**Frame for a 5-inch FPV racing quadcopter**

**Who and why**
- Vocational colleges run a drone racing league, and their joint purchasing office buys by yearly tender.
- Students build the frames up, crash them weekly and repair them at the track. Spares must stay interchangeable from lot to lot.

**Goals**
- 1,500 frames a year.
- Factory cost of 45 euros or less. Replacing what a common crash breaks: 4 euros or less.
- A broken corner changed in 5 minutes, with the boards left in place. Few kinds of spare.
- Two hex keys at most.

**Size, mass and load**
- 208 mm wheelbase, measured diagonally between motors; 127 mm propellers.
- Bare frame within 200 x 200 mm in plan, and 90 g.
- 15 N of thrust at each motor.

**Must fit**
- Motors of 30 g: M3 holes on a 16 mm circle.
- Boards on 20, 25.5 and 30.5 mm squares, M3. Board stack with video transmitter: 20 mm high.
- Receiver, 27 x 14 mm.
- Video transmitter on a 20 mm square, M2.
- Camera 14 mm wide, M2 side screws, lens barrel up to 12 mm; tilt adjustable at least from 40 to 45 degrees up.
- Antenna socket with 1/4-36 thread and 8 mm hexagon. The antenna should stand near upright in fast forward flight.
- Battery held by a 20 mm strap.

**Use**
- Outdoors, on damp grass, with hard knocks from any side.
- Camera and antenna need protection that survives crashes.
- A marker at least 30 mm above the frame shows marshals the craft's heading. It must not hurt anyone.

**Maker**
- A small machining and moulding workshop.
- It stocks no carbon or glass laminate, and its printers take rigid plastics only.

## Design

**What a crash and full throttle ask**

Motors on a square with a 208 mm diagonal stand 208/√2 = 147 mm apart. Propellers of 127 mm then clear each other by 20 mm. The steady load is 15 N upward at each motor. The load that breaks things is the crash, which usually takes one corner. So corners must come off singly, and whatever stands proud must fold.

**Four loose arms, not one cross**

A frame cut in one piece has the fewest joints, but one broken corner scraps it and all the boards must come off. Four separate arms meet the repair target.

Arms aimed at the centre would fill the middle, where the battery strap should pass. I aim each arm from its motor through a standoff at 27.5 mm fore or aft and 14 mm to the side. It then runs at 52.3 degrees to the nose axis, and each left and right pair meets on the middle line, 16.7 mm from the centre. Between the front and rear pairs about 26 mm stays free for the 20 mm strap.

The arms lie between a bottom plate and a mid plate. Four standoffs carry a top plate above the boards.

**Arm material and section**

Carbon laminate is the natural sheet, but the shop stocks none, so I looked first at what it has. An aluminium arm that keeps the frame under 90 g can be about 3 mm thick: 1,120 mm² x 3 mm x 2.8 g/cm³ = 9.4 g. It would be about twice as stiff as 5 mm of phenolic laminate, but it keeps its bend after a crash and tilts the rotor. The price aim for crash repairs also favours plain routed sheet. Phenolic laminate, 5 mm thick, would weigh about 7.6 g an arm, but it is too springy, as the sum below shows. I take 5 mm carbon-epoxy sheet, bought in for the arms, at about 8.7 g an arm. Half its plies run along the arm. It is routed under suction, since the dust harms the lungs.

The motor sits 75.3 mm from the standoff screw. If the whole moment reached that hole, 15 x 75.3 = 1,130 N mm would act on 8.6 x 5 mm of material, giving 32 MPa. The carbon sheet bears over 400 MPa in bending.

Stiffness decides the material. From the mid plate's edge the lever is 69 mm. With phenolic laminate's modulus of 8 GPa and an 8.6 mm neck, the motor would rise 15 x 69³ / (3 x 8,000 x 90) = 2.3 mm. With a 30 g motor and 5 g propeller, that 6.5 N/mm would put the arm's resonance near 70 Hz, where it can upset the flight controller. Carbon laminate is about seven times as stiff. The motor then rises 2.3 / 7 = 0.33 mm, and the resonance lies at about 70 x √7 = 185 Hz.

**One arm for every corner**

Both faces are alike, with the blind relief for the motor shaft cut in each, so an arm can be turned over. One spare fits all four corners. Three of the motor's four screws hold it, which lets the pad stay narrow on one side.

**A root that draws out**

The root tapers by 8 degrees a side and lies in a matching seat with 0.1 mm of play. Its own screw passes through both plates into the standoff. The inner screw sits on the middle line in an open notch, shared by two arms. To change an arm, ease the shared screw, take out the arm's own screw and pull the arm outward.

Thrust presses the arm up against the mid plate's edge and its root down on the bottom plate. Over about 22 mm that is 15 x 69 / 22 = 47 N at the root, small beside the screw's clamp.

**The mid plate carries the threads**

A flat laminate mid plate would need loose nuts and separate stops for the arms. One milled piece of aluminium 7075-T6 does both jobs. It is mostly 2 mm thick over the arms and 3 mm at the board deck and standoff seats, with lips 1.8 mm deep beside the roots. The root screws get 3 mm of thread and the board screws 3.5 mm.

All three board patterns lie on the same diagonals, so four spurs carry twelve holes. A pocket of 27.5 x 14.5 mm takes the receiver. A shallow channel below raises the strap gap to 4.5 mm.

**Plates and standoffs**

Top and bottom plates are 2 mm phenolic laminate, each routed in one set-up. Slots in the bottom plate pass the heads of the board screws.

The standoffs are turned from 7075-T6, 6 mm across and 24 mm long, which leaves room for the 20 mm stack. Knurled bands at both ends grip the soft parts and let fingers run the standoffs on.

**Soft parts round camera and antenna**

Rigid covers would crack or pass the blow on. TPU folds and springs back. The shop cannot print it, so the camera pod, antenna mount and fin are moulded, despite the tool cost at 1,500 a year.

The pod slides over the front standoffs and is shut in between mid and top plates. Its cheeks clamp the camera, and they clear the propeller discs by 5 mm in plan.

The antenna mount grips the rear standoffs. Its tube leans back 36 degrees, which offsets the nose-down attitude of fast flight.

The fin rises 38.7 mm above the top plate. Soft material under a screw head would creep and lose the clamp, so two flanged steel spacers carry the front screws' load through its base.

**Bought parts and wiring**

Screws are M3 button heads for the structure and one M2 for the fin: a 2 mm key and a 1.5 mm key. Each standoff screw has 6 mm of thread engaged. An M2 press nut in the top plate takes the fin screw.

Motor wires run along the arms, taped down over a sleeve, since carbon conducts and a chafed wire would short on it. The camera lead leaves by the pod's open back, and the antenna lead enters its tube from below. Slotted ears at the tail take a tie for the battery lead. The frame has no driven axis of its own.

**Building it up**

1. Lay the mid plate upside down; its seats hold the arms.
2. Add the arms, bottom plate, root screws and arm screws, then run on the standoffs.
3. Turn the frame upright and slide on the pod and antenna mount.
4. Fit the top plate with its nut, the rear screws, then the fin with its spacers and the front screws.
5. Drive the fin screw with the soft horn pushed aside.

Only the top screws and fin screw get thread lock. The standoff then stays fast to the top plate when an arm screw is undone.

**Check against the brief**

- Wheelbase and propellers: met, 208 mm with 20 mm between tips.
- Plan size: met, 175 x 173 mm of 200 x 200 mm.
- Mass: met by calculation, about 84 g against 90 g. Sheet thickness varies, so the first frames must be weighed.
- Thrust: met for strength, at 32 MPa or less in the arm, which bears over 400.
- Motor, board, receiver and transmitter patterns: met, by M3 holes on a 16 mm circle and 20, 25.5 and 30.5 mm squares, a 27.5 x 14.5 mm pocket and M2 holes on a 20 mm square.
- Stack height: met for upper boards up to 35 mm long, with 24 mm between deck and top plate. Above 14.7 mm the antenna mount's bridge takes the space from 17.7 mm behind the centre, so the buyer must still confirm the upper boards' length.
- Camera: met, about 38 to 50 degrees with a 12 mm barrel.
- Antenna socket and lean: met, with a pocket for the 8 mm hexagon, and 4 to 9 degrees off upright at 40 to 45 degrees nose-down.
- Strap: met, in a channel 22 mm wide at its mouth. With boards on the 20 mm square, their screw heads leave 2.8 mm for its thickness.
- Marker: height met, 38.7 mm against 30 mm. That the soft horn hurts no one isn't shown; its TPU grade must be chosen and tried.
- Keys: met, two for the frame's own screws.
- Corner change in 5 minutes: to be tested. One kind of arm serves all corners.
- Spares that fit from lot to lot: to be tested, with 0.1 mm of play at the arm roots.
- Crash and weather: to be tested.
- Cost: not costed. It must be worked out against 45 euros, and the shop's hours against 1,500 frames a year. Flat routed plates, one kind of arm and a single complex milled piece serve it.

Weak spots:

- **Arm resonance.** This is the serious one. The propellers pass 185 turns a second in flight, where the carbon arms resonate. The flight controller needs a notch filter at that frequency, and a test flight must show that it stays steady there before I release the frame for racing.
- **Price of a spare arm.** The carbon sheet is bought in, and the price of an arm has still to be worked out against the 4 euros.
- **Carbon on aluminium.** In the wet, carbon corrodes bare aluminium. The mid plate's anodising keeps them apart, but knocks can wear it through in the arm seats, so the weather test must include crashed frames.
- **Clamp pressure.** At 0.9 N m an M3 screw pulls about 1,500 N. The standoff's end ring of 10.6 mm² then presses the top plate at about 140 MPa, so loss of clamp must be tested.
- **Board threads.** Neighbouring holes of the 25.5 and 30.5 mm patterns leave only 0.5 mm between threads. A torque test must show that this wall holds, or the board screws need nuts on top of the deck.
- **Thick soft sections.** The pod's cheeks and the fin's horn exceed 6 mm in places and may show sink marks. If they do, they need deeper cores.

design.py (build123d, millimetres) builds the pieces and their assembly, and ends with product, the parts list, where each made piece names the folder of its shop programs. Its other words: bodies: what moves as one, the first standing still; joins: how the copies of a body hold; joints: a tree, each at 0 in the pose drawn; after: joints that move first; holds_by: the pair that keeps a setting, or hand, or load; lifted: off the floor for this move; order: each copy with the way it comes from, and how far; show: about six seconds of the product at work; comes_out: pulls right out; yearly: how many are made in a year; spec: the ratings, loads, sizes and flows of such a product.

FILE: design.py
"""5-inch FPV racing quadcopter frame, 208 mm wheelbase. x points to the nose, y to the left."""
from math import atan2, cos, degrees, hypot, pi, radians, sin, sqrt, tan

from build123d import *


# An outline is a list of corners: (x, y, radius).

# ---- Layout
WHEELBASE = 208
MOTOR_XY = WHEELBASE / 2 / sqrt(2)  # a true X
POST_X, POST_Y = 27.5, 14
ARM_ANGLE = degrees(atan2(MOTOR_XY - POST_Y, MOTOR_XY - POST_X))  # each arm points from its standoff to its motor
ARM_REACH = hypot(MOTOR_XY - POST_X, MOTOR_XY - POST_Y)
ROOT_LENGTH = POST_Y / sin(radians(ARM_ANGLE))
ROOT_X = POST_X - POST_Y / tan(radians(ARM_ANGLE))  # two arms' centre lines cross here, on the root screw
QUARTERS = [(1, 1), (1, -1), (-1, -1), (-1, 1)]  # front left, front right, rear right, rear left
POSTS = [(sx * POST_X, sy * POST_Y) for sx, sy in QUARTERS]
ROOTS = [(ROOT_X, 0), (-ROOT_X, 0)]
STACK_SQUARES = (20, 25.5, 30.5)  # flight controller and speed controller patterns, M3
STACK_HOLES = [(sx * side / 2, sy * side / 2) for sx, sy in QUARTERS for side in STACK_SQUARES]

# ---- Screws: every M3 one clamps metal and plate only, at 0.9 N m. The top screws and the fin screw are set with thread lock;
# the arm and root screws go in dry, so that a standoff stays fast to the top plate while its arm is changed
UPWARD = (180, 0, 0)
M3, M3_PITCH, M3_CLEAR = 3, 0.5, 3.2
M2, M2_PITCH, M2_CLEAR = 2, 0.4, 2.2
M3_HEAD = (5.7, 1.65, 2)  # ISO 7380: across, high, key
M2_HEAD = (4, 1.2, 1.5)
ARM_SCREW, ROOT_SCREW, FRONT_SCREW, REAR_SCREW, FIN_SCREW = 16, 10, 10, 8, 4  # lengths
LIMITER_D, LIMITER_LENGTH, LIMITER_CHAMFER = 4.5, 2, 0.1  # a spacer takes each front screw's clamp through the soft fin
LIMITER_FLANGE = (5.5, 0.5)  # across, high: it spreads that clamp on the top plate, in a recess under the fin
NUT_HOLE, NUT_SHANK, NUT_FLANGE = M3_CLEAR, (3.3, 2), (4.5, 0.6)  # M2 press nut in the top plate, low enough to clear a video transmitter

# ---- Sheet parts: carbon arms, phenolic top and bottom plates
CARBON_SHEET = "T700 carbon-epoxy sheet, 0/90 plies with twill faces, 0 deg along X"
LAMINATE = "phenolic laminate"
PLATE, ARM = 2, 5
EDGE = 0.4  # chamfer round the arms, and round the top of all three plates

# ---- Arm: x runs from the standoff to the motor, z = 0 is its middle plane
SHOULDER_X, SHOULDER_HALF, SHOULDER_R = 3, 6.3, 5  # widest where it leaves the mid plate
SHANK_X, SHANK_HALF, SHANK_SWEEP = 23.5, 4.3, 350
ROOT_TAPER = 8  # a side; the root lies in a seat of the same taper, and draws out along the arm
ROOT_PLAY = 0.1  # to the seat and to the middle line
ROOT_HEEL_R, ROOT_TOE_R = 1, 0.6
MOTOR_PAD = [(67.3, -SHANK_HALF, 28), (76.9, -10.3, 3), (85.2, -11.5, 1.3), (85.4, 7.8, 2.5), (82.4, 10.4, 2.5),
             (79, 10.3, 2.5), (76.1, 7.8, 2), (70, 11.1, 2.5), (62.3, SHANK_HALF, 6)]
MOTOR_CIRCLE = 16  # 22xx motor base: M3 on a 16 mm circle, three of its four holes
MOTOR_HOLES = [(ARM_REACH + MOTOR_CIRCLE / 2 * cos(radians(a)), MOTOR_CIRCLE / 2 * sin(radians(a))) for a in (-45, 45, 135)]
RELIEF_D, RELIEF_DEPTH = 6.8, 1.5  # clears the motor shaft's end and its clip

# ---- Mid plate: z = 0 is the face that lies on the arms
ALLOY = "aluminium 7075-T6"
LIP, LOBE, DECK = 1.8, 2, 3  # lips below, lobes and stack deck above
WAIST_Y, FLANK_Y, END_X, NOTCH_X = 15, 20.3, 34.6, 27
LOBE_EDGE = [(24.7, FLANK_Y, 2), (27.8, 21.6, 1.5), (END_X, 16.3, 1.5)]
LOBE_END = (END_X, 12.9, 2)
END_NOTCH = (NOTCH_X, 0, 2.5)
MID_QUARTER = [END_NOTCH, LOBE_END, *LOBE_EDGE[::-1], (12.7, FLANK_Y, 2.5), (7.7, WAIST_Y, 2)]
ROOT_BOSS_R, SPUR_R, SPUR_ROOT_R = 4.5, 3, 2.5
SPUR_BACK, SPUR_FRONT = 4.2, 4.8  # the flanks of the diagonal spur that carries the stack holes, measured along y
SPUR_TIP = 34.8  # x + y at its end
CUTTER_R = 1.2  # inside corners of pockets and windows
WINDOW_Y, WINDOW_X, WINDOW_BEND = 15.6, 22.8, (23.2, 11.5, 4)
WINDOW_OUTER_Y, WINDOW_INNER_Y = 8.8, 2.9
RECESS_OUTER, RECESS_X, RECESS_Y, RECESS_DEPTH = (28.3, 6), 25.4, 2, 1
KIDNEY = [(8.3, 3.2, 2), (11.8, 6.7, 1.5), (14.5, 4.3, CUTTER_R), (10.6, 0, 4.5)]
RECEIVER_X, RECEIVER_Y, BAY_PLAY = 14, 27, 0.25  # the compartment takes a square-cornered receiver of 27 x 14
BAY_X, BAY_Y, BAY_R, BAY_DEPTH = RECEIVER_X + 2 * BAY_PLAY, RECEIVER_Y + 2 * BAY_PLAY, 0.8, 2.5
BAY_WINDOW_Y, RIB, RING_D, RING_HOLE = 25.4, 2.7, 9, 6
STRAP_WAY, STRAP_GAP = 22, 4.5  # for a 20 mm battery strap, between bottom and mid plate; flanks at 45 degrees
STRAP_DEPTH = STRAP_GAP - (ARM - LIP)
LIP_END_Y = 8.3
SEAT_R = 1.6
HEAD_SEAT = 7.5  # a flat under each row of stack holes, level with the strap way

# ---- Bottom plate
BOTTOM_SIDE = [(35.1, 17.4, 1.5), *LOBE_EDGE[1::-1], (12.2, FLANK_Y, 3), (9.3, 17.2, 3)]
EAR_X, EAR_INNER, EAR_OUTER, EAR_ROOT_X, EAR_R = -41.5, 6.4, 12, -30.8, 1.5
EAR_SLOT_X, EAR_SLOT = -38.7, (3, 2.2)
HEAD_SLOT = 6  # passes the heads of the stack screws
VENT_Y, VENT, VENT_R = 6.7, (10, 5.2), 2

# ---- Standoff
POST_LENGTH, POST_D, POST_WAIST = 24, 6, 5.4
KNURL_LENGTH, KNURL_RUN_OUT, POST_CHAMFER = 4.5, 1, 0.2  # a band at each end
KNURL_TEETH, KNURL_HELIX, KNURL_DEPTH, KNURL_LAND = 16, 30, 0.3, 0.15  # DIN 82 RGE 1.0: pointed diamonds
NECK_D, NECK_LENGTH, NECK_CHAMFER = 5.2, 1.2, 0.1  # over the upper band, whose shoulder carries the antenna mount
POST_THREAD = 8  # depth at each end

# ---- Top plate
TOP_WAIST = (10.5, 13, 10)
TOP_NOSE = [(31, 9, 1.5), (34.6, 12.4, 1), (32.3, 17.5, 2.5), (26.8, 19.1, 4)]  # the fin's base and the pod follow it
TOP_TAIL = [(-28, 18.9, 3), (-34.9, 13.6, 1.3), (-30.4, 10.4, 4), (-30.2, 6.2, 1.2), (-28.2, 4.9, 1.5)]
VTX_SQUARE = 20  # video transmitter pattern, M2
SLOT_R = 0.8
TOP_SLOTS = [[(-8, 2.6), (-8, 4.6), (-20.9, 4.6), (-24, 7.7), (-26.8, 7.7), (-21.7, 2.6)],
             [(-13.8, 8.7), (-13.8, 10.7), (-22.6, 10.7), (-20.6, 8.7)],
             [(13.5, 3), (15.3, 3), (15.3, 10.1), (13.5, 10.1)],
             [(18.2, 3), (20, 3), (20, 12.8), (18.2, 11.2)]]
FIN_SCREW_X = 11

# ---- Soft parts
SOFT = "TPU"
DRAFT = 1  # on the deep walls that no slide frees; bores and pads that grip have none
SEAM = 0.1  # round the pod's hood; also the camera's play between the pads
STRETCH = 0.2  # a bore is this much under what it grips
SLEEVE_BORE = POST_D - STRETCH / 2  # the pod grips four knurls at once, and still comes off by hand
COLLAR_LEAD_IN = POST_D + 0.3

# ---- Fin: z = 0 on the top plate
FIN_BASE = 2.5
FIN_TAIL = [(24.2, 18.2, 2), (19, 8.6, 18), (7.9, 3.2, 2)]
FIN_ROWS = [  # height over the base, back, shoulder, keel, half width
    (0, 16, 23.4, 30.2, 7), (5, 15.9, 23.2, 28.9, 5.7), (10, 15.6, 22.7, 27.3, 4.6), (16, 14.6, 21.3, 24.9, 3.4),
    (23, 12.7, 18.6, 21.3, 2.6), (30, 9.6, 14.5, 16.8, 2.2), (36.2, 6.7, 9.8, 12, 1.9)]
FIN_EDGE_R, FIN_FOOT_R, FIN_TIP_R = 1.1, 1.2, 0.8
FIN_RECESS_PLAY, FIN_RECESS_DEPTH = 0.4, 0.3  # round each screw head; the head squeezes what is left of the base down to the spacer's length
FIN_CORE = [(0, 18, 22.6, 26.6, 4.2), (16, 18.3, 21.2, 22.6, 1.2)]  # the horn is cored from below: height, back, shoulder, keel, half width

# ---- Camera pod: z = 0 on the mid plate's lobes
POD_ROOM = DECK - LOBE + POST_LENGTH  # the sleeves fill it, so that the plates shut the pod in
POD_HEIGHT = POD_ROOM + PLATE + FIN_BASE  # flush with the fin's base
POD_BACK, POD_NOSE, POD_WALL, POD_EDGE = 31, 51.3, 1.5, 0.4
BROW_X, BROW_Y, BROW_R = 38.3, 9.6, 5
CHEEK_BACK, CHEEK_FRONT, CHEEK_TOP = (34, 13.8), (47.3, 10.2), 28.8
NOSE_HALF, NOSE_TOP, NOSE_BOTTOM = 5.8, 17.8, 13.9
CHIN_X, JAW_X = 42.9, 39.4
SLEEVE = [(23.6, 11.9, 1), (25.3, 10.2, 1), (32.5, 10), CHEEK_BACK, (29.6, 17.9, 1), (25.3, 17.9, 1), (23.6, 16.2, 1)]
SLEEVE_CUT_Y, SLEEVE_CUT_LOW, SLEEVE_CUT_HIGH, SLEEVE_CUT_R = 14.6, 8.6, 15.9, 2
LENS_FROM, LENS_TO, LENS_HALF, LENS_CORNER, LENS_BEVEL = 1.8, 16.9, 6.5, 4, 35  # the window, down the slope from the brow
CAMERA_WIDTH = 14  # nano camera, clamped by two M2 pivot screws at about 40 to 50 degrees up
PIVOT_X, PIVOT_Z, PIVOT_RECESS_D, PIVOT_RECESS_Y = 36.6, 14.7, 4.4, 9.5
PAD_STEP = 0.8  # the pads stand only so proud that the cheeks strip off the core
CAMERA_PAD = [(POD_BACK, 6.7), (POD_NOSE, 20.9), (POD_NOSE, POD_HEIGHT), (POD_BACK, POD_HEIGHT)]  # inside each cheek

# ---- Antenna mount: z = 0 on its underside
MOUNT_HEIGHT, COLLAR_FLATS, COLLAR_EDGE_R, COLLAR_BEVEL, WEB_HEIGHT = 9.3, 7.5, 1.5, 2, 7.6
WING = [(-30.7, 13), (-39, 4.5), (-35.8, 4.5), (-29, 11.5)]
WING_EYE_AT, WING_EYE, WING_EDGE_R, WING_ROOT_R, WING_COLLAR_R = (-33.6, 10, 3.1), (5.2, 3.6), 0.8, 2, 1.2
BRIDGE = [(-17.7, 8.9, 1.5), (-24.5, 13.1, 0), (-26.6, 12, 0)]
BRIDGE_EDGE = 0.8
BRIDGE_CORE_X, BRIDGE_CORE, BRIDGE_SKIN = -22.4, (5.5, 15), 1.5  # cored from below
TUBE_MOUTH, TUBE_LEAN, TUBE_LENGTH = (-42.9, 0, 13.2), 36, 12.6
TUBE_FLATS, TUBE_CORNER_R = 12.4, 1.5
TUBE_BORE, TUBE_LEAD_IN, TUBE_DEPTH, TUBE_FLOOR = 10, 11, 10.6, 1.5  # takes the base of an SMA antenna
# The SMA bulkhead socket, 1/4-36, goes in from below without its nut. A pocket keeps its hexagon from turning,
# and the antenna, screwed on by its own stem, traps the floor
SMA_THREAD, SMA_FLATS, SMA_HEXAGON = 6.35, 8, 2
BOSS_FLATS, BOSS_TAPER = 12, 38
BOSS_LENGTH = TUBE_DEPTH + TUBE_FLOOR + SMA_HEXAGON - TUBE_LENGTH

# ---- Heights in the assembly; the frame stands on its screw heads
BOTTOM_Z = M3_HEAD[1]
ARM_Z = BOTTOM_Z + PLATE
MID_Z = ARM_Z + ARM
POST_Z = MID_Z + DECK
TOP_Z = POST_Z + POST_LENGTH
FIN_Z = TOP_Z + PLATE


def outline(corners, plane=Plane.XY):
    """A face bounded by straight lines, each corner rounded to its own radius."""
    with BuildSketch(plane) as face:
        with BuildLine():
            FilletPolyline(*[c[:2] for c in corners], radius=[c[2] if len(c) > 2 else 0 for c in corners], close=True)
        make_face()
    return face.sketch


def flipped(corners, sx, sy):
    """The corners mirrored into another quarter, still in the same sense."""
    return [(sx * x, sy * y, *r) for x, y, *r in corners][::sx * sy]


def both_sides(left):
    return [*left, *flipped([c for c in left if c[1]], 1, -1)]


def both_ends(front):
    return [*front, *flipped(front, -1, 1)]


def hexagon(flats):
    return RegularPolygon(flats / 2, 6, major_radius=False)


def top_rim(part):
    return part.faces().sort_by(Axis.Z)[-1].outer_wire().edges()


def arm_to_frame(along, across):
    """A point of the front left arm, in the frame's plan."""
    a = radians(ARM_ANGLE)
    return POST_X + along * cos(a) - across * sin(a), POST_Y + along * sin(a) + across * cos(a)


def root_half(along):
    return SHOULDER_HALF + (along - SHOULDER_X) * tan(radians(ROOT_TAPER))


def root_corner(side, y, play=0):
    """Where a flank of the root, moved out by play, crosses the frame's line y; in the arm's coordinates."""
    a = radians(ARM_ANGLE)
    along = (y - POST_Y - side * (root_half(0) + play) * cos(a)) / (sin(a) + side * tan(radians(ROOT_TAPER)) * cos(a))
    return along, side * (root_half(along) + play)


def arm_outline():
    shank = [(SHANK_X, SHANK_HALF, SHANK_SWEEP), (SHOULDER_X, SHOULDER_HALF, SHOULDER_R)]
    root = [(*root_corner(1, ROOT_PLAY), ROOT_TOE_R), (*root_corner(-1, ROOT_PLAY), ROOT_HEEL_R)]  # mitred against its neighbour
    with BuildSketch() as plan:
        add(outline([*MOTOR_PAD, *shank, *root, *flipped(shank, 1, -1)]))
        with Locations((-ROOT_LENGTH - M3_CLEAR / 2, 0)):  # open notch round the root screw
            SlotCenterToCenter(M3_CLEAR, M3_CLEAR, mode=Mode.SUBTRACT)
    return plan.sketch


def make_arm():
    """Both faces are alike, so that one spare fits every corner."""
    with BuildPart() as arm:
        extrude(arm_outline(), ARM / 2, both=True)
        chamfer([edge for face in arm.faces().filter_by(Plane.XY) for edge in face.edges()], EDGE)
        with Locations((0, 0), *MOTOR_HOLES):
            Hole(M3_CLEAR / 2)
        with Locations(Location((ARM_REACH, 0, ARM / 2)), Location((ARM_REACH, 0, -ARM / 2))):
            Hole(RELIEF_D / 2, RELIEF_DEPTH)
    return arm.part


def bottom_outline():
    ear = [(-END_X, EAR_OUTER, EAR_R), (EAR_X, EAR_OUTER, EAR_R), (EAR_X, EAR_INNER, EAR_R), (EAR_ROOT_X, EAR_INNER, EAR_R)]
    front = [END_NOTCH, LOBE_END]
    return outline(both_sides([*front, *both_ends(BOTTOM_SIDE), *ear, *flipped([END_NOTCH], -1, 1)]))


def stack_slots(width):
    """A slot along each diagonal row of stack holes."""
    near, far = STACK_SQUARES[0] / 2, STACK_SQUARES[-1] / 2
    with BuildSketch() as slots:
        for sx, sy in QUARTERS:
            SlotCenterPoint((sx * (near + far) / 2, sy * (near + far) / 2), (sx * far, sy * far), width)
    return slots.sketch


def bottom_windows():
    with BuildSketch() as windows:
        add(stack_slots(HEAD_SLOT))
        with Locations((0, VENT_Y), (0, -VENT_Y)):
            RectangleRounded(*VENT, VENT_R)
        with GridLocations(0, EAR_INNER + EAR_OUTER, 1, 2), Locations((EAR_SLOT_X, 0)):
            SlotOverall(*EAR_SLOT, rotation=90)
    return windows.sketch


def make_bottom_plate():
    with BuildPart() as plate:
        extrude(bottom_outline(), PLATE)
        chamfer(top_rim(plate), EDGE)
        extrude(bottom_windows(), PLATE, mode=Mode.SUBTRACT)
        with Locations(*POSTS, *ROOTS):
            Hole(M3_CLEAR / 2)
    return plate.part


def mid_outline():
    return outline(both_sides(both_ends(MID_QUARTER)))


def deck_edge(y):
    """The point at y on the deck's front edge, which lies square to the arm and touches the root boss."""
    a = radians(ARM_ANGLE)
    return ROOT_X + (ROOT_BOSS_R - y * sin(a)) / cos(a), y


def deck_nook():
    """The inside corner between that edge and the spur."""
    y = (deck_edge(0)[0] - SPUR_FRONT) / (1 + tan(radians(ARM_ANGLE)))
    return *deck_edge(y), CUTTER_R


def deck_plan():
    """What stays at full height: the stack deck, and a seat for each standoff."""
    spur = [((SPUR_TIP + SPUR_FRONT) / 2, (SPUR_TIP - SPUR_FRONT) / 2, SPUR_R), ((SPUR_TIP - SPUR_BACK) / 2, (SPUR_TIP + SPUR_BACK) / 2, SPUR_R)]
    quarter = [(*deck_edge(0), ROOT_BOSS_R), deck_nook(), *spur, (WAIST_Y - SPUR_BACK, WAIST_Y, SPUR_ROOT_R)]
    with BuildSketch() as deck:
        add(outline(both_sides(both_ends(quarter))))
        with Locations(*POSTS):
            Circle(POST_D / 2)
    return deck.sketch


def over_roots(inner):
    """An opening over each arm root; inner: its corners toward the middle line."""
    corners = [deck_nook(), *inner, WINDOW_BEND, (WINDOW_X, WINDOW_Y, CUTTER_R), (WINDOW_Y + SPUR_FRONT, WINDOW_Y, CUTTER_R)]
    with BuildSketch() as openings:
        for sx, sy in QUARTERS:
            add(outline(flipped(corners, sx, sy)))
    return openings.sketch


def root_recesses():
    return over_roots([(*deck_edge(RECESS_Y), CUTTER_R), (RECESS_X, RECESS_Y, CUTTER_R), (*RECESS_OUTER, CUTTER_R)])


def root_windows():
    along = (WINDOW_OUTER_Y - WINDOW_BEND[1]) / (RECESS_OUTER[1] - WINDOW_BEND[1])
    outer = WINDOW_BEND[0] + along * (RECESS_OUTER[0] - WINDOW_BEND[0]), WINDOW_OUTER_Y, CUTTER_R
    return over_roots([(*deck_edge(WINDOW_INNER_Y), CUTTER_R), outer])


def deck_pockets():
    with BuildSketch() as pockets:
        RectangleRounded(BAY_X, BAY_Y, BAY_R)
        for sx in (1, -1):
            add(outline(flipped(both_sides(KIDNEY), sx, 1)))
    return pockets.sketch


def bay_windows():
    with BuildSketch() as windows:
        Rectangle(RECEIVER_X, BAY_WINDOW_Y)
        Rectangle(BAY_X, RIB, mode=Mode.SUBTRACT)
        Rectangle(RIB, BAY_Y, mode=Mode.SUBTRACT)
        Circle(RING_D / 2, mode=Mode.SUBTRACT)
        fillet(windows.vertices(), CUTTER_R)
        Circle(RING_HOLE / 2)
    return windows.sketch


def arm_seats():
    """One V-shaped seat for each pair of roots, open at the lobes' ends."""
    heel, toe = (arm_to_frame(*root_corner(side, 0, ROOT_PLAY)) for side in (-1, 1))
    lip_end, mouth = arm_to_frame(*root_corner(-1, LIP_END_Y, ROOT_PLAY)), arm_to_frame(*root_corner(1, 2 * WAIST_Y, ROOT_PLAY))
    beyond = END_X + 2 * POST_D
    left = [(heel[0], 0, ROOT_HEEL_R), (*lip_end, ROOT_HEEL_R), (beyond, LIP_END_Y), (beyond, mouth[1]), mouth, (toe[0], 0, SEAT_R)]
    with BuildSketch() as seats:
        for sx in (1, -1):
            add(outline(flipped(both_sides(left), sx, 1)))
    return seats.sketch


def make_mid_plate():
    with BuildPart() as plate:
        extrude(mid_outline().moved(Location((0, 0, -LIP))), LIP + LOBE)
        chamfer(top_rim(plate), EDGE)
        extrude(deck_plan(), DECK)
        extrude(arm_seats(), -LIP, mode=Mode.SUBTRACT)
        with BuildSketch(Plane.XZ), Locations((0, -LIP)):
            Trapezoid(STRAP_WAY, STRAP_DEPTH, 45, align=(Align.CENTER, Align.MIN))
        extrude(amount=2 * FLANK_Y, both=True, mode=Mode.SUBTRACT)
        extrude(stack_slots(HEAD_SEAT).moved(Location((0, 0, -LIP))), STRAP_DEPTH, mode=Mode.SUBTRACT)
        extrude(root_recesses().moved(Location((0, 0, LOBE - RECESS_DEPTH))), DECK, mode=Mode.SUBTRACT)
        extrude(deck_pockets().moved(Location((0, 0, DECK))), -BAY_DEPTH, mode=Mode.SUBTRACT)
        extrude(root_windows(), DECK, both=True, mode=Mode.SUBTRACT)
        extrude(bay_windows(), DECK, both=True, mode=Mode.SUBTRACT)
        with Locations(*POSTS):
            Hole(M3_CLEAR / 2)
        with Locations(*ROOTS, *STACK_HOLES):  # tapped M3
            Hole(M3 / 2)
    return plate.part


def make_standoff():
    """Two knurled bands, a neck at the top, and an M3 thread in each end."""
    r, waist, neck, core = POST_D / 2, POST_WAIST / 2, NECK_D / 2, (M3 - M3_PITCH) / 2
    shoulder, run, c = POST_LENGTH - NECK_LENGTH, KNURL_LENGTH + KNURL_RUN_OUT, POST_CHAMFER
    rise, half = 1.2 * KNURL_DEPTH, pi * r / KNURL_TEETH - KNURL_LAND / 2
    twist = degrees((run + 2 * c) * tan(radians(KNURL_HELIX)) / r)
    with BuildSketch(Plane.XY.offset(-c)) as grooves, PolarLocations(r - KNURL_DEPTH + 0.02, KNURL_TEETH):
        Polygon((0, 0), (rise, -half * rise / KNURL_DEPTH), (rise, half * rise / KNURL_DEPTH), align=None)
    with BuildPart() as post:
        with BuildSketch(Plane.XZ):
            Polygon((0, 0), (r - c, 0), (r, c), (r, KNURL_LENGTH), (waist, run), (waist, shoulder / 2), (0, shoulder / 2), align=None)
        revolve(axis=Axis.Z)
        for hand in (1, -1):
            add([Solid.extrude_linear_with_rotation(groove, (0, 0, 0), (0, 0, run + 2 * c), hand * twist) for groove in grooves.sketch.faces()], mode=Mode.SUBTRACT)
        mirror(about=Plane.XY.offset(shoulder / 2))
        with BuildSketch(Plane.XY.offset(shoulder)):
            Circle(neck)
        extrude(amount=NECK_LENGTH)
        chamfer(top_rim(post), NECK_CHAMFER)
        Hole(core)
        with Locations(underside(0, 0), (0, 0, POST_LENGTH)):  # tapped M3
            CounterSinkHole(M3 / 2, M3 / 2 + c, POST_THREAD, 90)
    return post.part


def top_outline():
    return outline(both_sides([*TOP_NOSE, *both_ends([TOP_WAIST]), *TOP_TAIL]))


def top_slots():
    with BuildSketch() as slots:
        for corners in TOP_SLOTS:
            for sy in (1, -1):
                add(outline(flipped([(x, y, SLOT_R) for x, y in corners], 1, sy)))
    return slots.sketch


def make_top_plate():
    with BuildPart() as plate:
        extrude(top_outline(), PLATE)
        chamfer(top_rim(plate), EDGE)
        extrude(top_slots(), PLATE, mode=Mode.SUBTRACT)
        with Locations(*POSTS):
            Hole(M3_CLEAR / 2)
        with GridLocations(VTX_SQUARE, VTX_SQUARE, 2, 2):
            Hole(M2_CLEAR / 2)
        with Locations((FIN_SCREW_X, 0)):
            Hole(NUT_HOLE / 2)
    return plate.part


def horn(rows, z0=0):
    """Five-sided sections, keel forward."""
    return [outline(both_sides([(keel, 0, FIN_EDGE_R), (shoulder, half, FIN_EDGE_R), (back, half, FIN_EDGE_R)]), Plane.XY.offset(z0 + z))
            for z, back, shoulder, keel, half in rows]


def make_fin():
    with BuildPart() as fin:
        with BuildSketch() as blank:
            Rectangle(4 * POST_X, 4 * POST_Y)
        extrude(amount=FIN_BASE)
        loft(horn(FIN_ROWS, FIN_BASE))
        fillet(fin.faces().filter_by(Plane.XY).sort_by(Axis.Z)[1].inner_wires()[0].edges(), FIN_FOOT_R)
        fillet(top_rim(fin), FIN_TIP_R)
        with BuildSketch():
            add(blank.sketch)
            add(outline(both_sides([*TOP_NOSE, *FIN_TAIL])), mode=Mode.SUBTRACT)
        extrude(amount=FIN_BASE + 2 * FIN_FOOT_R, mode=Mode.SUBTRACT)
        loft(horn(FIN_CORE), mode=Mode.SUBTRACT)
        with Locations(*[(x, y, FIN_BASE) for x, y in POSTS[:2]]):
            CounterBoreHole((LIMITER_D - STRETCH) / 2, (M3_HEAD[0] + FIN_RECESS_PLAY) / 2, FIN_RECESS_DEPTH, FIN_BASE)
        with Locations(*[underside(x, y) for x, y in POSTS[:2]]):
            Hole((LIMITER_FLANGE[0] + FIN_RECESS_PLAY) / 2, LIMITER_FLANGE[1])
        with Locations((FIN_SCREW_X, 0, FIN_BASE)):
            Hole(M2_CLEAR / 2, FIN_BASE)
            Hole((M2_HEAD[0] + FIN_RECESS_PLAY) / 2, FIN_RECESS_DEPTH)
    return fin.part


def facet(a, b, c):
    """The plane through three corners, which run anticlockwise as seen from outside."""
    return Plane(origin=a, z_dir=(Vector(b) - Vector(a)).cross(Vector(c) - Vector(a)))


def hood(wall=0):
    """The left half of the pod's faceted body; with a wall, the room inside it, which is open at the back."""
    (x0, y0), (x1, y1) = CHEEK_BACK, CHEEK_FRONT
    brow, jaw = (BROW_X, BROW_Y, POD_HEIGHT), (JAW_X, y0 + (y1 - y0) * (JAW_X - x0) / (x1 - x0), 0)
    upper, lower, nose = (x1, y1, NOSE_TOP), (x1, y1, NOSE_BOTTOM), (POD_NOSE, NOSE_HALF, NOSE_BOTTOM)
    facets = [facet((x0, y0, CHEEK_TOP), upper, lower), facet((x0, y0, CHEEK_TOP), brow, upper), facet(lower, upper, nose), facet(jaw, lower, nose)]
    with BuildPart() as body:
        with BuildSketch(Plane.XZ):
            add(outline([(POST_X - POST_D, 0), (CHIN_X, 0), (POD_NOSE, NOSE_BOTTOM), (POD_NOSE, NOSE_TOP), (BROW_X, POD_HEIGHT, BROW_R), (POST_X - POST_D, POD_HEIGHT)]))
            if wall:
                offset(amount=-wall, kind=Kind.INTERSECTION)
        extrude(amount=-2 * POST_Y)
        for plane in facets:
            split(bisect_by=plane.offset(-wall), keep=Keep.BOTTOM)
        split(bisect_by=Plane.YZ.offset(POD_BACK))
        if wall:  # a flat pad on each cheek bears on the camera
            split(bisect_by=Plane(origin=(POD_BACK, CAMERA_WIDTH / 2 + PAD_STEP, 0), z_dir=(tan(radians(DRAFT)), 1, 0)), keep=Keep.BOTTOM)
            extrude(outline(CAMERA_PAD, Plane.XZ.offset(-(CAMERA_WIDTH + SEAM) / 2)), POST_Y, dir=(0, 1, 0), mode=Mode.SUBTRACT)
    return body.part


def underside(x, y):
    """Where a hole is drilled upward from z = 0."""
    return Location((x, y, 0), UPWARD)


def sleeve_bore():
    """What a standoff's place takes out of the pod, with a lead-in from below."""
    r, lead_in = SLEEVE_BORE / 2, COLLAR_LEAD_IN / 2
    with BuildPart() as bore:
        with BuildSketch(Plane.XZ):
            Polygon((0, 0), (lead_in, 0), (r, DECK - LOBE), (r, POD_ROOM), (0, POD_ROOM), align=None)
        revolve(axis=Axis.Z)
    return bore.part


def make_camera_pod():
    run, fall = POD_NOSE - BROW_X, POD_HEIGHT - NOSE_TOP
    slope = Plane(origin=(BROW_X, 0, POD_HEIGHT), x_dir=(run, 0, -fall), z_dir=(fall, 0, run))
    cheek = Vector(CHEEK_FRONT) - Vector(CHEEK_BACK)
    pivot = Plane(origin=(PIVOT_X, CHEEK_BACK[1] + cheek.Y * (PIVOT_X - CHEEK_BACK[0]) / cheek.X, PIVOT_Z), z_dir=(0, 1, 0))
    with BuildPart() as pod:
        add(hood())
        with Locations(pivot):
            Hole(PIVOT_RECESS_D / 2, pivot.origin.Y - PIVOT_RECESS_Y)
        chamfer(pod.edges(Select.LAST).filter_by(GeomType.ELLIPSE), POD_EDGE)
        with Locations(pivot):
            Hole(M2_CLEAR / 2, POST_Y)
        add(hood(POD_WALL), mode=Mode.SUBTRACT)
        extrude(outline(SLEEVE), POD_ROOM)
        side = [(SLEEVE_CUT_Y, SLEEVE_CUT_HIGH, SLEEVE_CUT_R), (SLEEVE_CUT_Y, SLEEVE_CUT_LOW, SLEEVE_CUT_R),
                (SLEEVE_CUT_Y + POST_D, SLEEVE_CUT_LOW - POST_D), (SLEEVE_CUT_Y + POST_D, SLEEVE_CUT_HIGH + POST_D)]
        extrude(outline(side, Plane.YZ), POD_NOSE, mode=Mode.SUBTRACT)
        with BuildSketch(Plane.XY.offset(POD_ROOM)):  # the hood nests in the top plate's nose
            add(top_outline())
            offset(amount=SEAM)
        extrude(amount=POD_HEIGHT, mode=Mode.SUBTRACT)
        with Locations(POSTS[0]):
            add(sleeve_bore(), mode=Mode.SUBTRACT)
        mirror(about=Plane.XZ)
        with BuildSketch(slope) as window:
            with Locations((LENS_FROM + LENS_HALF, 0)):
                Circle(LENS_HALF)
            add(outline(both_sides([(LENS_TO, LENS_HALF, LENS_CORNER), (LENS_FROM + LENS_HALF, LENS_HALF)])))
        extrude(amount=2 * POD_WALL, both=True, mode=Mode.SUBTRACT)
        with BuildSketch(slope.offset(-POD_EDGE)):  # bevelled rim
            add(window.sketch_local)
        extrude(amount=2 * POD_EDGE, taper=-LENS_BEVEL, mode=Mode.SUBTRACT)
    return pod.part


def tube_mouth():
    lean = radians(TUBE_LEAN)
    return Plane(origin=TUBE_MOUTH, x_dir=(0, 1, 0), z_dir=(-sin(lean), 0, cos(lean)))


def wing_eye():
    """What the left wing's eye takes out."""
    with BuildPart() as eye:
        with BuildSketch(Plane(origin=WING_EYE_AT, x_dir=(1, 1, 0), z_dir=(-1, 1, 0))):
            Ellipse(WING_EYE[0] / 2, WING_EYE[1] / 2)
        extrude(amount=POST_D / 2, both=True)
    return eye.part


def make_antenna_mount():
    mouth = tube_mouth()
    with BuildPart() as mount:
        with BuildSketch(mouth) as section:
            hexagon(TUBE_FLATS)
            fillet(section.vertices(), TUBE_CORNER_R)
        extrude(amount=-TUBE_LENGTH)
        split(bisect_by=Plane.XZ, keep=Keep.BOTTOM)  # the left half
        with BuildPart() as wing:
            extrude(outline(WING), WEB_HEIGHT, dir=(0, 0, 1))
            fillet(top_rim(wing).sort_by(SortBy.LENGTH)[-2:], WING_EDGE_R)
            add(wing_eye(), mode=Mode.SUBTRACT)
        fillet(mount.edges(Select.NEW).filter_by(lambda edge: edge.center().Y > WING[1][1] + 1), WING_ROOT_R)
        with BuildPart() as bridge:
            extrude(outline(both_sides(BRIDGE), Plane.XY.offset(WEB_HEIGHT)), -WEB_HEIGHT, taper=DRAFT)
            chamfer(bridge.faces().sort_by(Axis.Z)[0].edges().filter_by(lambda edge: edge.center().X > BRIDGE_CORE_X), BRIDGE_EDGE)
            with BuildSketch(), Locations((BRIDGE_CORE_X, 0)):
                RectangleRounded(*BRIDGE_CORE, BRIDGE_SKIN)
            extrude(amount=WEB_HEIGHT - BRIDGE_SKIN, taper=DRAFT, mode=Mode.SUBTRACT)
            split(bisect_by=Plane.XZ, keep=Keep.BOTTOM)
        with BuildSketch() as collar:
            with Locations(POSTS[3]):
                RegularPolygon(COLLAR_FLATS / 2, 8, major_radius=False, rotation=22.5)
            fillet(collar.vertices(), COLLAR_EDGE_R)
        extrude(amount=MOUNT_HEIGHT)
        fillet(mount.edges(Select.NEW).filter_by(lambda edge: edge.center().X < -POST_X), WING_COLLAR_R)
        split(bisect_by=Plane(origin=(0, POST_Y + COLLAR_FLATS / 2, COLLAR_BEVEL), z_dir=(0, -1, 1)))
        with Locations(underside(*POSTS[3])):
            CounterSinkHole((POST_D - STRETCH) / 2, COLLAR_LEAD_IN / 2, MOUNT_HEIGHT - NECK_LENGTH, 60)
            Hole((NECK_D - STRETCH) / 2, MOUNT_HEIGHT)  # leaves a lip between the standoff's shoulder and the top plate
        mirror(about=Plane.XZ)
        with BuildSketch(mouth.offset(-TUBE_LENGTH)):
            hexagon(BOSS_FLATS)
        extrude(amount=-BOSS_LENGTH, taper=BOSS_TAPER)
        with Locations(mouth):
            CounterSinkHole(TUBE_BORE / 2, TUBE_LEAD_IN / 2, TUBE_DEPTH, 60)
            Hole((SMA_THREAD - STRETCH) / 2, TUBE_LENGTH)
        with BuildSketch(mouth.offset(-TUBE_DEPTH - TUBE_FLOOR)):
            hexagon(SMA_FLATS - STRETCH)
        extrude(amount=-TUBE_DEPTH, mode=Mode.SUBTRACT)
    return mount.part


def make_screw(d, length, head):
    """Button head; the origin is under the head, and the shank points down."""
    across, high, key = head
    rim, tip, crown = 0.15 * high, 0.12 * d, 0.7 * key
    with BuildPart() as screw:
        with BuildSketch(Plane.XZ):
            with BuildLine():
                Polyline((crown, high), (0, high), (0, -length), (d / 2 - tip, -length), (d / 2, tip - length), (d / 2, 0), (across / 2, 0), (across / 2, rim))
                RadiusArc((across / 2, rim), (crown, high), -0.4 * across)
            make_face()
        revolve(axis=Axis.Z)
        with BuildSketch(Plane.XY.offset(high)):
            hexagon(key)
        extrude(amount=-0.65 * high, mode=Mode.SUBTRACT)
    return screw.part


def make_fin_nut():
    """The flange lies under z = 0, and the knurled shank stands up from it."""
    with BuildPart() as nut:
        Cylinder(NUT_FLANGE[0] / 2, NUT_FLANGE[1], align=(Align.CENTER, Align.CENTER, Align.MAX))
        Cylinder(NUT_SHANK[0] / 2, NUT_SHANK[1], align=(Align.CENTER, Align.CENTER, Align.MIN))
        chamfer(top_rim(nut), POST_CHAMFER)
        Hole(M2 / 2)
    return nut.part


def make_fin_spacer():
    with BuildPart() as spacer:
        Cylinder(LIMITER_D / 2, LIMITER_LENGTH, align=(Align.CENTER, Align.CENTER, Align.MIN))
        chamfer(top_rim(spacer), LIMITER_CHAMFER)
        Cylinder(LIMITER_FLANGE[0] / 2, LIMITER_FLANGE[1], align=(Align.CENTER, Align.CENTER, Align.MIN))
        Hole(M3_CLEAR / 2)
    return spacer.part


def arm_way(sx, sy):
    return sx * cos(radians(ARM_ANGLE)), sy * sin(radians(ARM_ANGLE)), 0


def arm_place(sx, sy):
    """The front right and rear left arms are turned over, so that every notch faces outward."""
    return Location(Plane(origin=(sx * POST_X, sy * POST_Y, ARM_Z + ARM / 2), x_dir=arm_way(sx, sy), z_dir=(0, 0, sx * sy)))


if __name__ == "__main__":
    arm, standoff, fin_spacer = make_arm(), make_standoff(), make_fin_spacer()
    arm_screw, root_screw, front_screw, rear_screw = (make_screw(M3, length, M3_HEAD) for length in (ARM_SCREW, ROOT_SCREW, FRONT_SCREW, REAR_SCREW))
    assembly = Compound(children=[
        Location((0, 0, BOTTOM_Z)) * make_bottom_plate(),  # Bottom plate-1
        *[arm_place(*quarter) * arm for quarter in QUARTERS],  # Arm
        Location((0, 0, MID_Z)) * make_mid_plate(),  # Mid plate-1
        *[Location((x, y, BOTTOM_Z), UPWARD) * root_screw for x, y in ROOTS],  # Root screw
        *[Location((x, y, POST_Z)) * standoff for x, y in POSTS],  # Standoff
        *[Location((x, y, BOTTOM_Z), UPWARD) * arm_screw for x, y in POSTS],  # Arm screw
        Location((0, 0, MID_Z + LOBE)) * make_camera_pod(),  # Camera pod-1
        Location((0, 0, TOP_Z - MOUNT_HEIGHT)) * make_antenna_mount(),  # Antenna mount-1
        Location((0, 0, TOP_Z)) * make_top_plate(),  # Top plate-1
        Location((0, 0, FIN_Z)) * make_fin(),  # Fin-1
        *[Location((x, y, FIN_Z)) * fin_spacer for x, y in POSTS[:2]],  # Fin spacer
        Location((FIN_SCREW_X, 0, FIN_Z + LIMITER_LENGTH)) * make_screw(M2, FIN_SCREW, M2_HEAD),  # Fin screw-1
        Location((FIN_SCREW_X, 0, TOP_Z)) * make_fin_nut(),  # Fin nut-1
        *[Location((x, y, FIN_Z + LIMITER_LENGTH)) * front_screw for x, y in POSTS[:2]],  # Front top screw
        *[Location((x, y, FIN_Z)) * rear_screw for x, y in POSTS[2:]],  # Rear top screw
    ])

# The frame is sold without motors or boards, so it has no driven axis. What moves is the quick arm change:
# the root screw is eased, the arm's own screw is backed out, and the arm draws out of its seat.
CORNERS = dict(enumerate(("front left", "front right", "rear right", "rear left"), 1))
ENDS = dict(enumerate(("front", "rear"), 1))
ROOT_OUT, SCREW_OUT = (360 * (length + 2) / M3_PITCH for length in (ROOT_SCREW, ARM_SCREW))
ROOT_EASED, ARM_OUT = 180, 40
THRUST = 15
CARBON, TPU_BLACK, ANODISED = "#4a4b4e plastic", "#3a3a3c plastic", "#232326 anodised"
product = {
    "name": "FPV racing quadcopter frame, 5 inch",
    "yearly": 1500,
    "pieces": {
        "Arm": {"folder": "arm", "material": CARBON_SHEET, "finish": CARBON},
        "Bottom plate": {"folder": "bottom_plate", "material": LAMINATE, "finish": CARBON},
        "Top plate": {"folder": "top_plate", "material": LAMINATE, "finish": CARBON},
        "Mid plate": {"folder": "mid_plate", "material": ALLOY, "finish": ANODISED},
        "Standoff": {"folder": "standoff", "material": ALLOY, "finish": ANODISED},
        "Camera pod": {"folder": "camera_pod", "material": SOFT, "finish": TPU_BLACK},
        "Antenna mount": {"folder": "antenna_mount", "material": SOFT, "finish": TPU_BLACK},
        "Fin": {"folder": "fin", "material": SOFT, "finish": TPU_BLACK},
        "Arm screw": {"bought": f"ISO7380 M3x{ARM_SCREW}", "finish": "nickel"},
        "Root screw": {"bought": f"ISO7380 M3x{ROOT_SCREW}", "finish": "blackened steel"},
        "Front top screw": {"bought": f"ISO7380 M3x{FRONT_SCREW}", "finish": "nickel"},
        "Rear top screw": {"bought": f"ISO7380 M3x{REAR_SCREW}", "finish": "nickel"},
        "Fin screw": {"bought": f"button head socket screw M2x{FIN_SCREW}", "material": "steel", "finish": "nickel",
                      "threads": [{"male": True, "d": M2, "pitch": M2_PITCH, "from": [0, 0, 0], "to": [0, 0, -FIN_SCREW]}]},
        "Fin nut": {"bought": f"flanged press nut M2, knurled shank {NUT_SHANK[0]} x {NUT_SHANK[1]}", "material": "stainless steel 303", "finish": "stainless steel",
                    "threads": [{"male": False, "d": M2, "pitch": M2_PITCH, "from": [0, 0, NUT_SHANK[1]], "to": [0, 0, -NUT_FLANGE[1]]}]},
        "Fin spacer": {"bought": f"flanged spacer M3 x {LIMITER_LENGTH}, plain, outside {LIMITER_D}, flange {LIMITER_FLANGE[0]} x {LIMITER_FLANGE[1]}",
                       "material": "stainless steel 303", "finish": "stainless steel"},
    },
    "bodies": {"frame": ["Bottom plate-1"],
               **{f"{corner} arm": [f"Arm-{n}"] for n, corner in CORNERS.items()},
               **{f"{corner} screw": [f"Arm screw-{n}"] for n, corner in CORNERS.items()},
               **{f"{end} root screw": [f"Root screw-{n}"] for n, end in ENDS.items()}},
    "joints": [
        {"name": f"{end} root screw", "type": "screw", "on": "frame", "moves": f"{end} root screw", "at": [*ROOTS[n - 1], BOTTOM_Z], "axis": [0, 0, -1],
         "pitch": M3_PITCH, "range": [0, ROOT_OUT], "comes_out": True, "lifted": True} for n, end in ENDS.items()] + [
        joint for n, corner in CORNERS.items() for joint in (
        {"name": f"{corner} screw", "type": "screw", "on": "frame", "moves": f"{corner} screw", "at": [*POSTS[n - 1], BOTTOM_Z], "axis": [0, 0, -1],
         "pitch": M3_PITCH, "range": [0, SCREW_OUT], "comes_out": True, "lifted": True},
        {"name": f"{corner} arm", "type": "slide", "on": "frame", "moves": f"{corner} arm", "at": [*POSTS[n - 1], ARM_Z + ARM / 2], "axis": arm_way(*QUARTERS[n - 1]),
         "range": [0, ARM_OUT], "after": {f"{corner.split()[0]} root screw": ROOT_EASED, f"{corner} screw": SCREW_OUT},
         "comes_out": True, "lifted": True, "holds_by": [f"Arm screw-{n}", f"Arm-{n}"]})],
    "show": [{"move": {f"{end} root screw": ROOT_EASED for end in ENDS.values()}, "seconds": 0.4},
             *({"move": {f"{CORNERS[n]} {part}": to for n in diagonal}, "seconds": 0.7}  # two screws always hold the top
               for diagonal in ((2, 4), (1, 3)) for part, to in (("screw", SCREW_OUT), ("arm", ARM_OUT), ("arm", 0), ("screw", 0))),
             {"move": {f"{end} root screw": 0 for end in ENDS.values()}, "seconds": 0.4}],
    "joins": [["Fin nut-1", "Top plate-1", "press"], *([f"Fin spacer-{n}", "Fin-1", "press"] for n in (1, 2)),
              *([piece, f"Standoff-{n}", "press"] for piece, posts in (("Camera pod-1", (1, 2)), ("Antenna mount-1", (3, 4))) for n in posts)],
    "order": [
        {"put": ["Mid plate-1"]},  # upside down on its deck: its seats are the nest for the arms, and the first screws go in from above
        *[{"put": [f"Arm-{n}"], "from": [0, 0, -1], "travel": 20} for n in (1, 2, 3, 4)],
        {"put": ["Bottom plate-1"], "from": [0, 0, -1], "travel": 20},
        {"put": ["Root screw-1", "Root screw-2"], "from": [0, 0, -1], "travel": 15},
        {"put": [f"Arm screw-{n}" for n in (1, 2, 3, 4)], "from": [0, 0, -1], "travel": 20},
        {"put": [f"Standoff-{n}" for n in (1, 2, 3, 4)], "from": [0, 0, 1], "travel": 15},  # run onto the screws by their knurls; the frame is then turned upright
        {"put": ["Camera pod-1"], "from": [0, 0, 1], "travel": 35},
        {"put": ["Antenna mount-1"], "from": [0, 0, 1], "travel": 20},  # until its lips stop on the standoffs' shoulders
        {"group": "top", "steps": [{"put": ["Top plate-1"]}, {"put": ["Fin nut-1"], "from": [0, 0, -1], "travel": 10}]},
        {"put": ["@top"], "from": [0, 0, 1], "travel": 25},
        {"put": ["Rear top screw-1", "Rear top screw-2"], "from": [0, 0, 1], "travel": 15},
        {"group": "fin", "steps": [{"put": ["Fin-1"]}, {"put": ["Fin spacer-1", "Fin spacer-2"], "from": [0, 0, -1], "travel": 10}]},
        {"put": ["@fin"], "from": [0, 0, 1], "travel": 15},
        {"put": ["Front top screw-1", "Front top screw-2"], "from": [0, 0, 1], "travel": 15},
        {"put": ["Fin screw-1"], "path": [[0, 0, 10], [-20, 0, 0]]}],  # the fin is already fast, and its soft horn is pressed aside for the driver
    "spec": {"grams": 84, "size": [175, 173, None],
             "mates": [["Arm-1", f"PCD {MOTOR_CIRCLE}"], *(["Mid plate-1", f"holes {side}"] for side in STACK_SQUARES), ["Top plate-1", f"holes {VTX_SQUARE}"]],
             "loads": [{"on": f"Arm-{n}", "newtons": THRUST, "way": [0, 0, 1], "at": [sx * MOTOR_XY, sy * MOTOR_XY, MID_Z]} for n, (sx, sy) in enumerate(QUARTERS, 1)]},
}
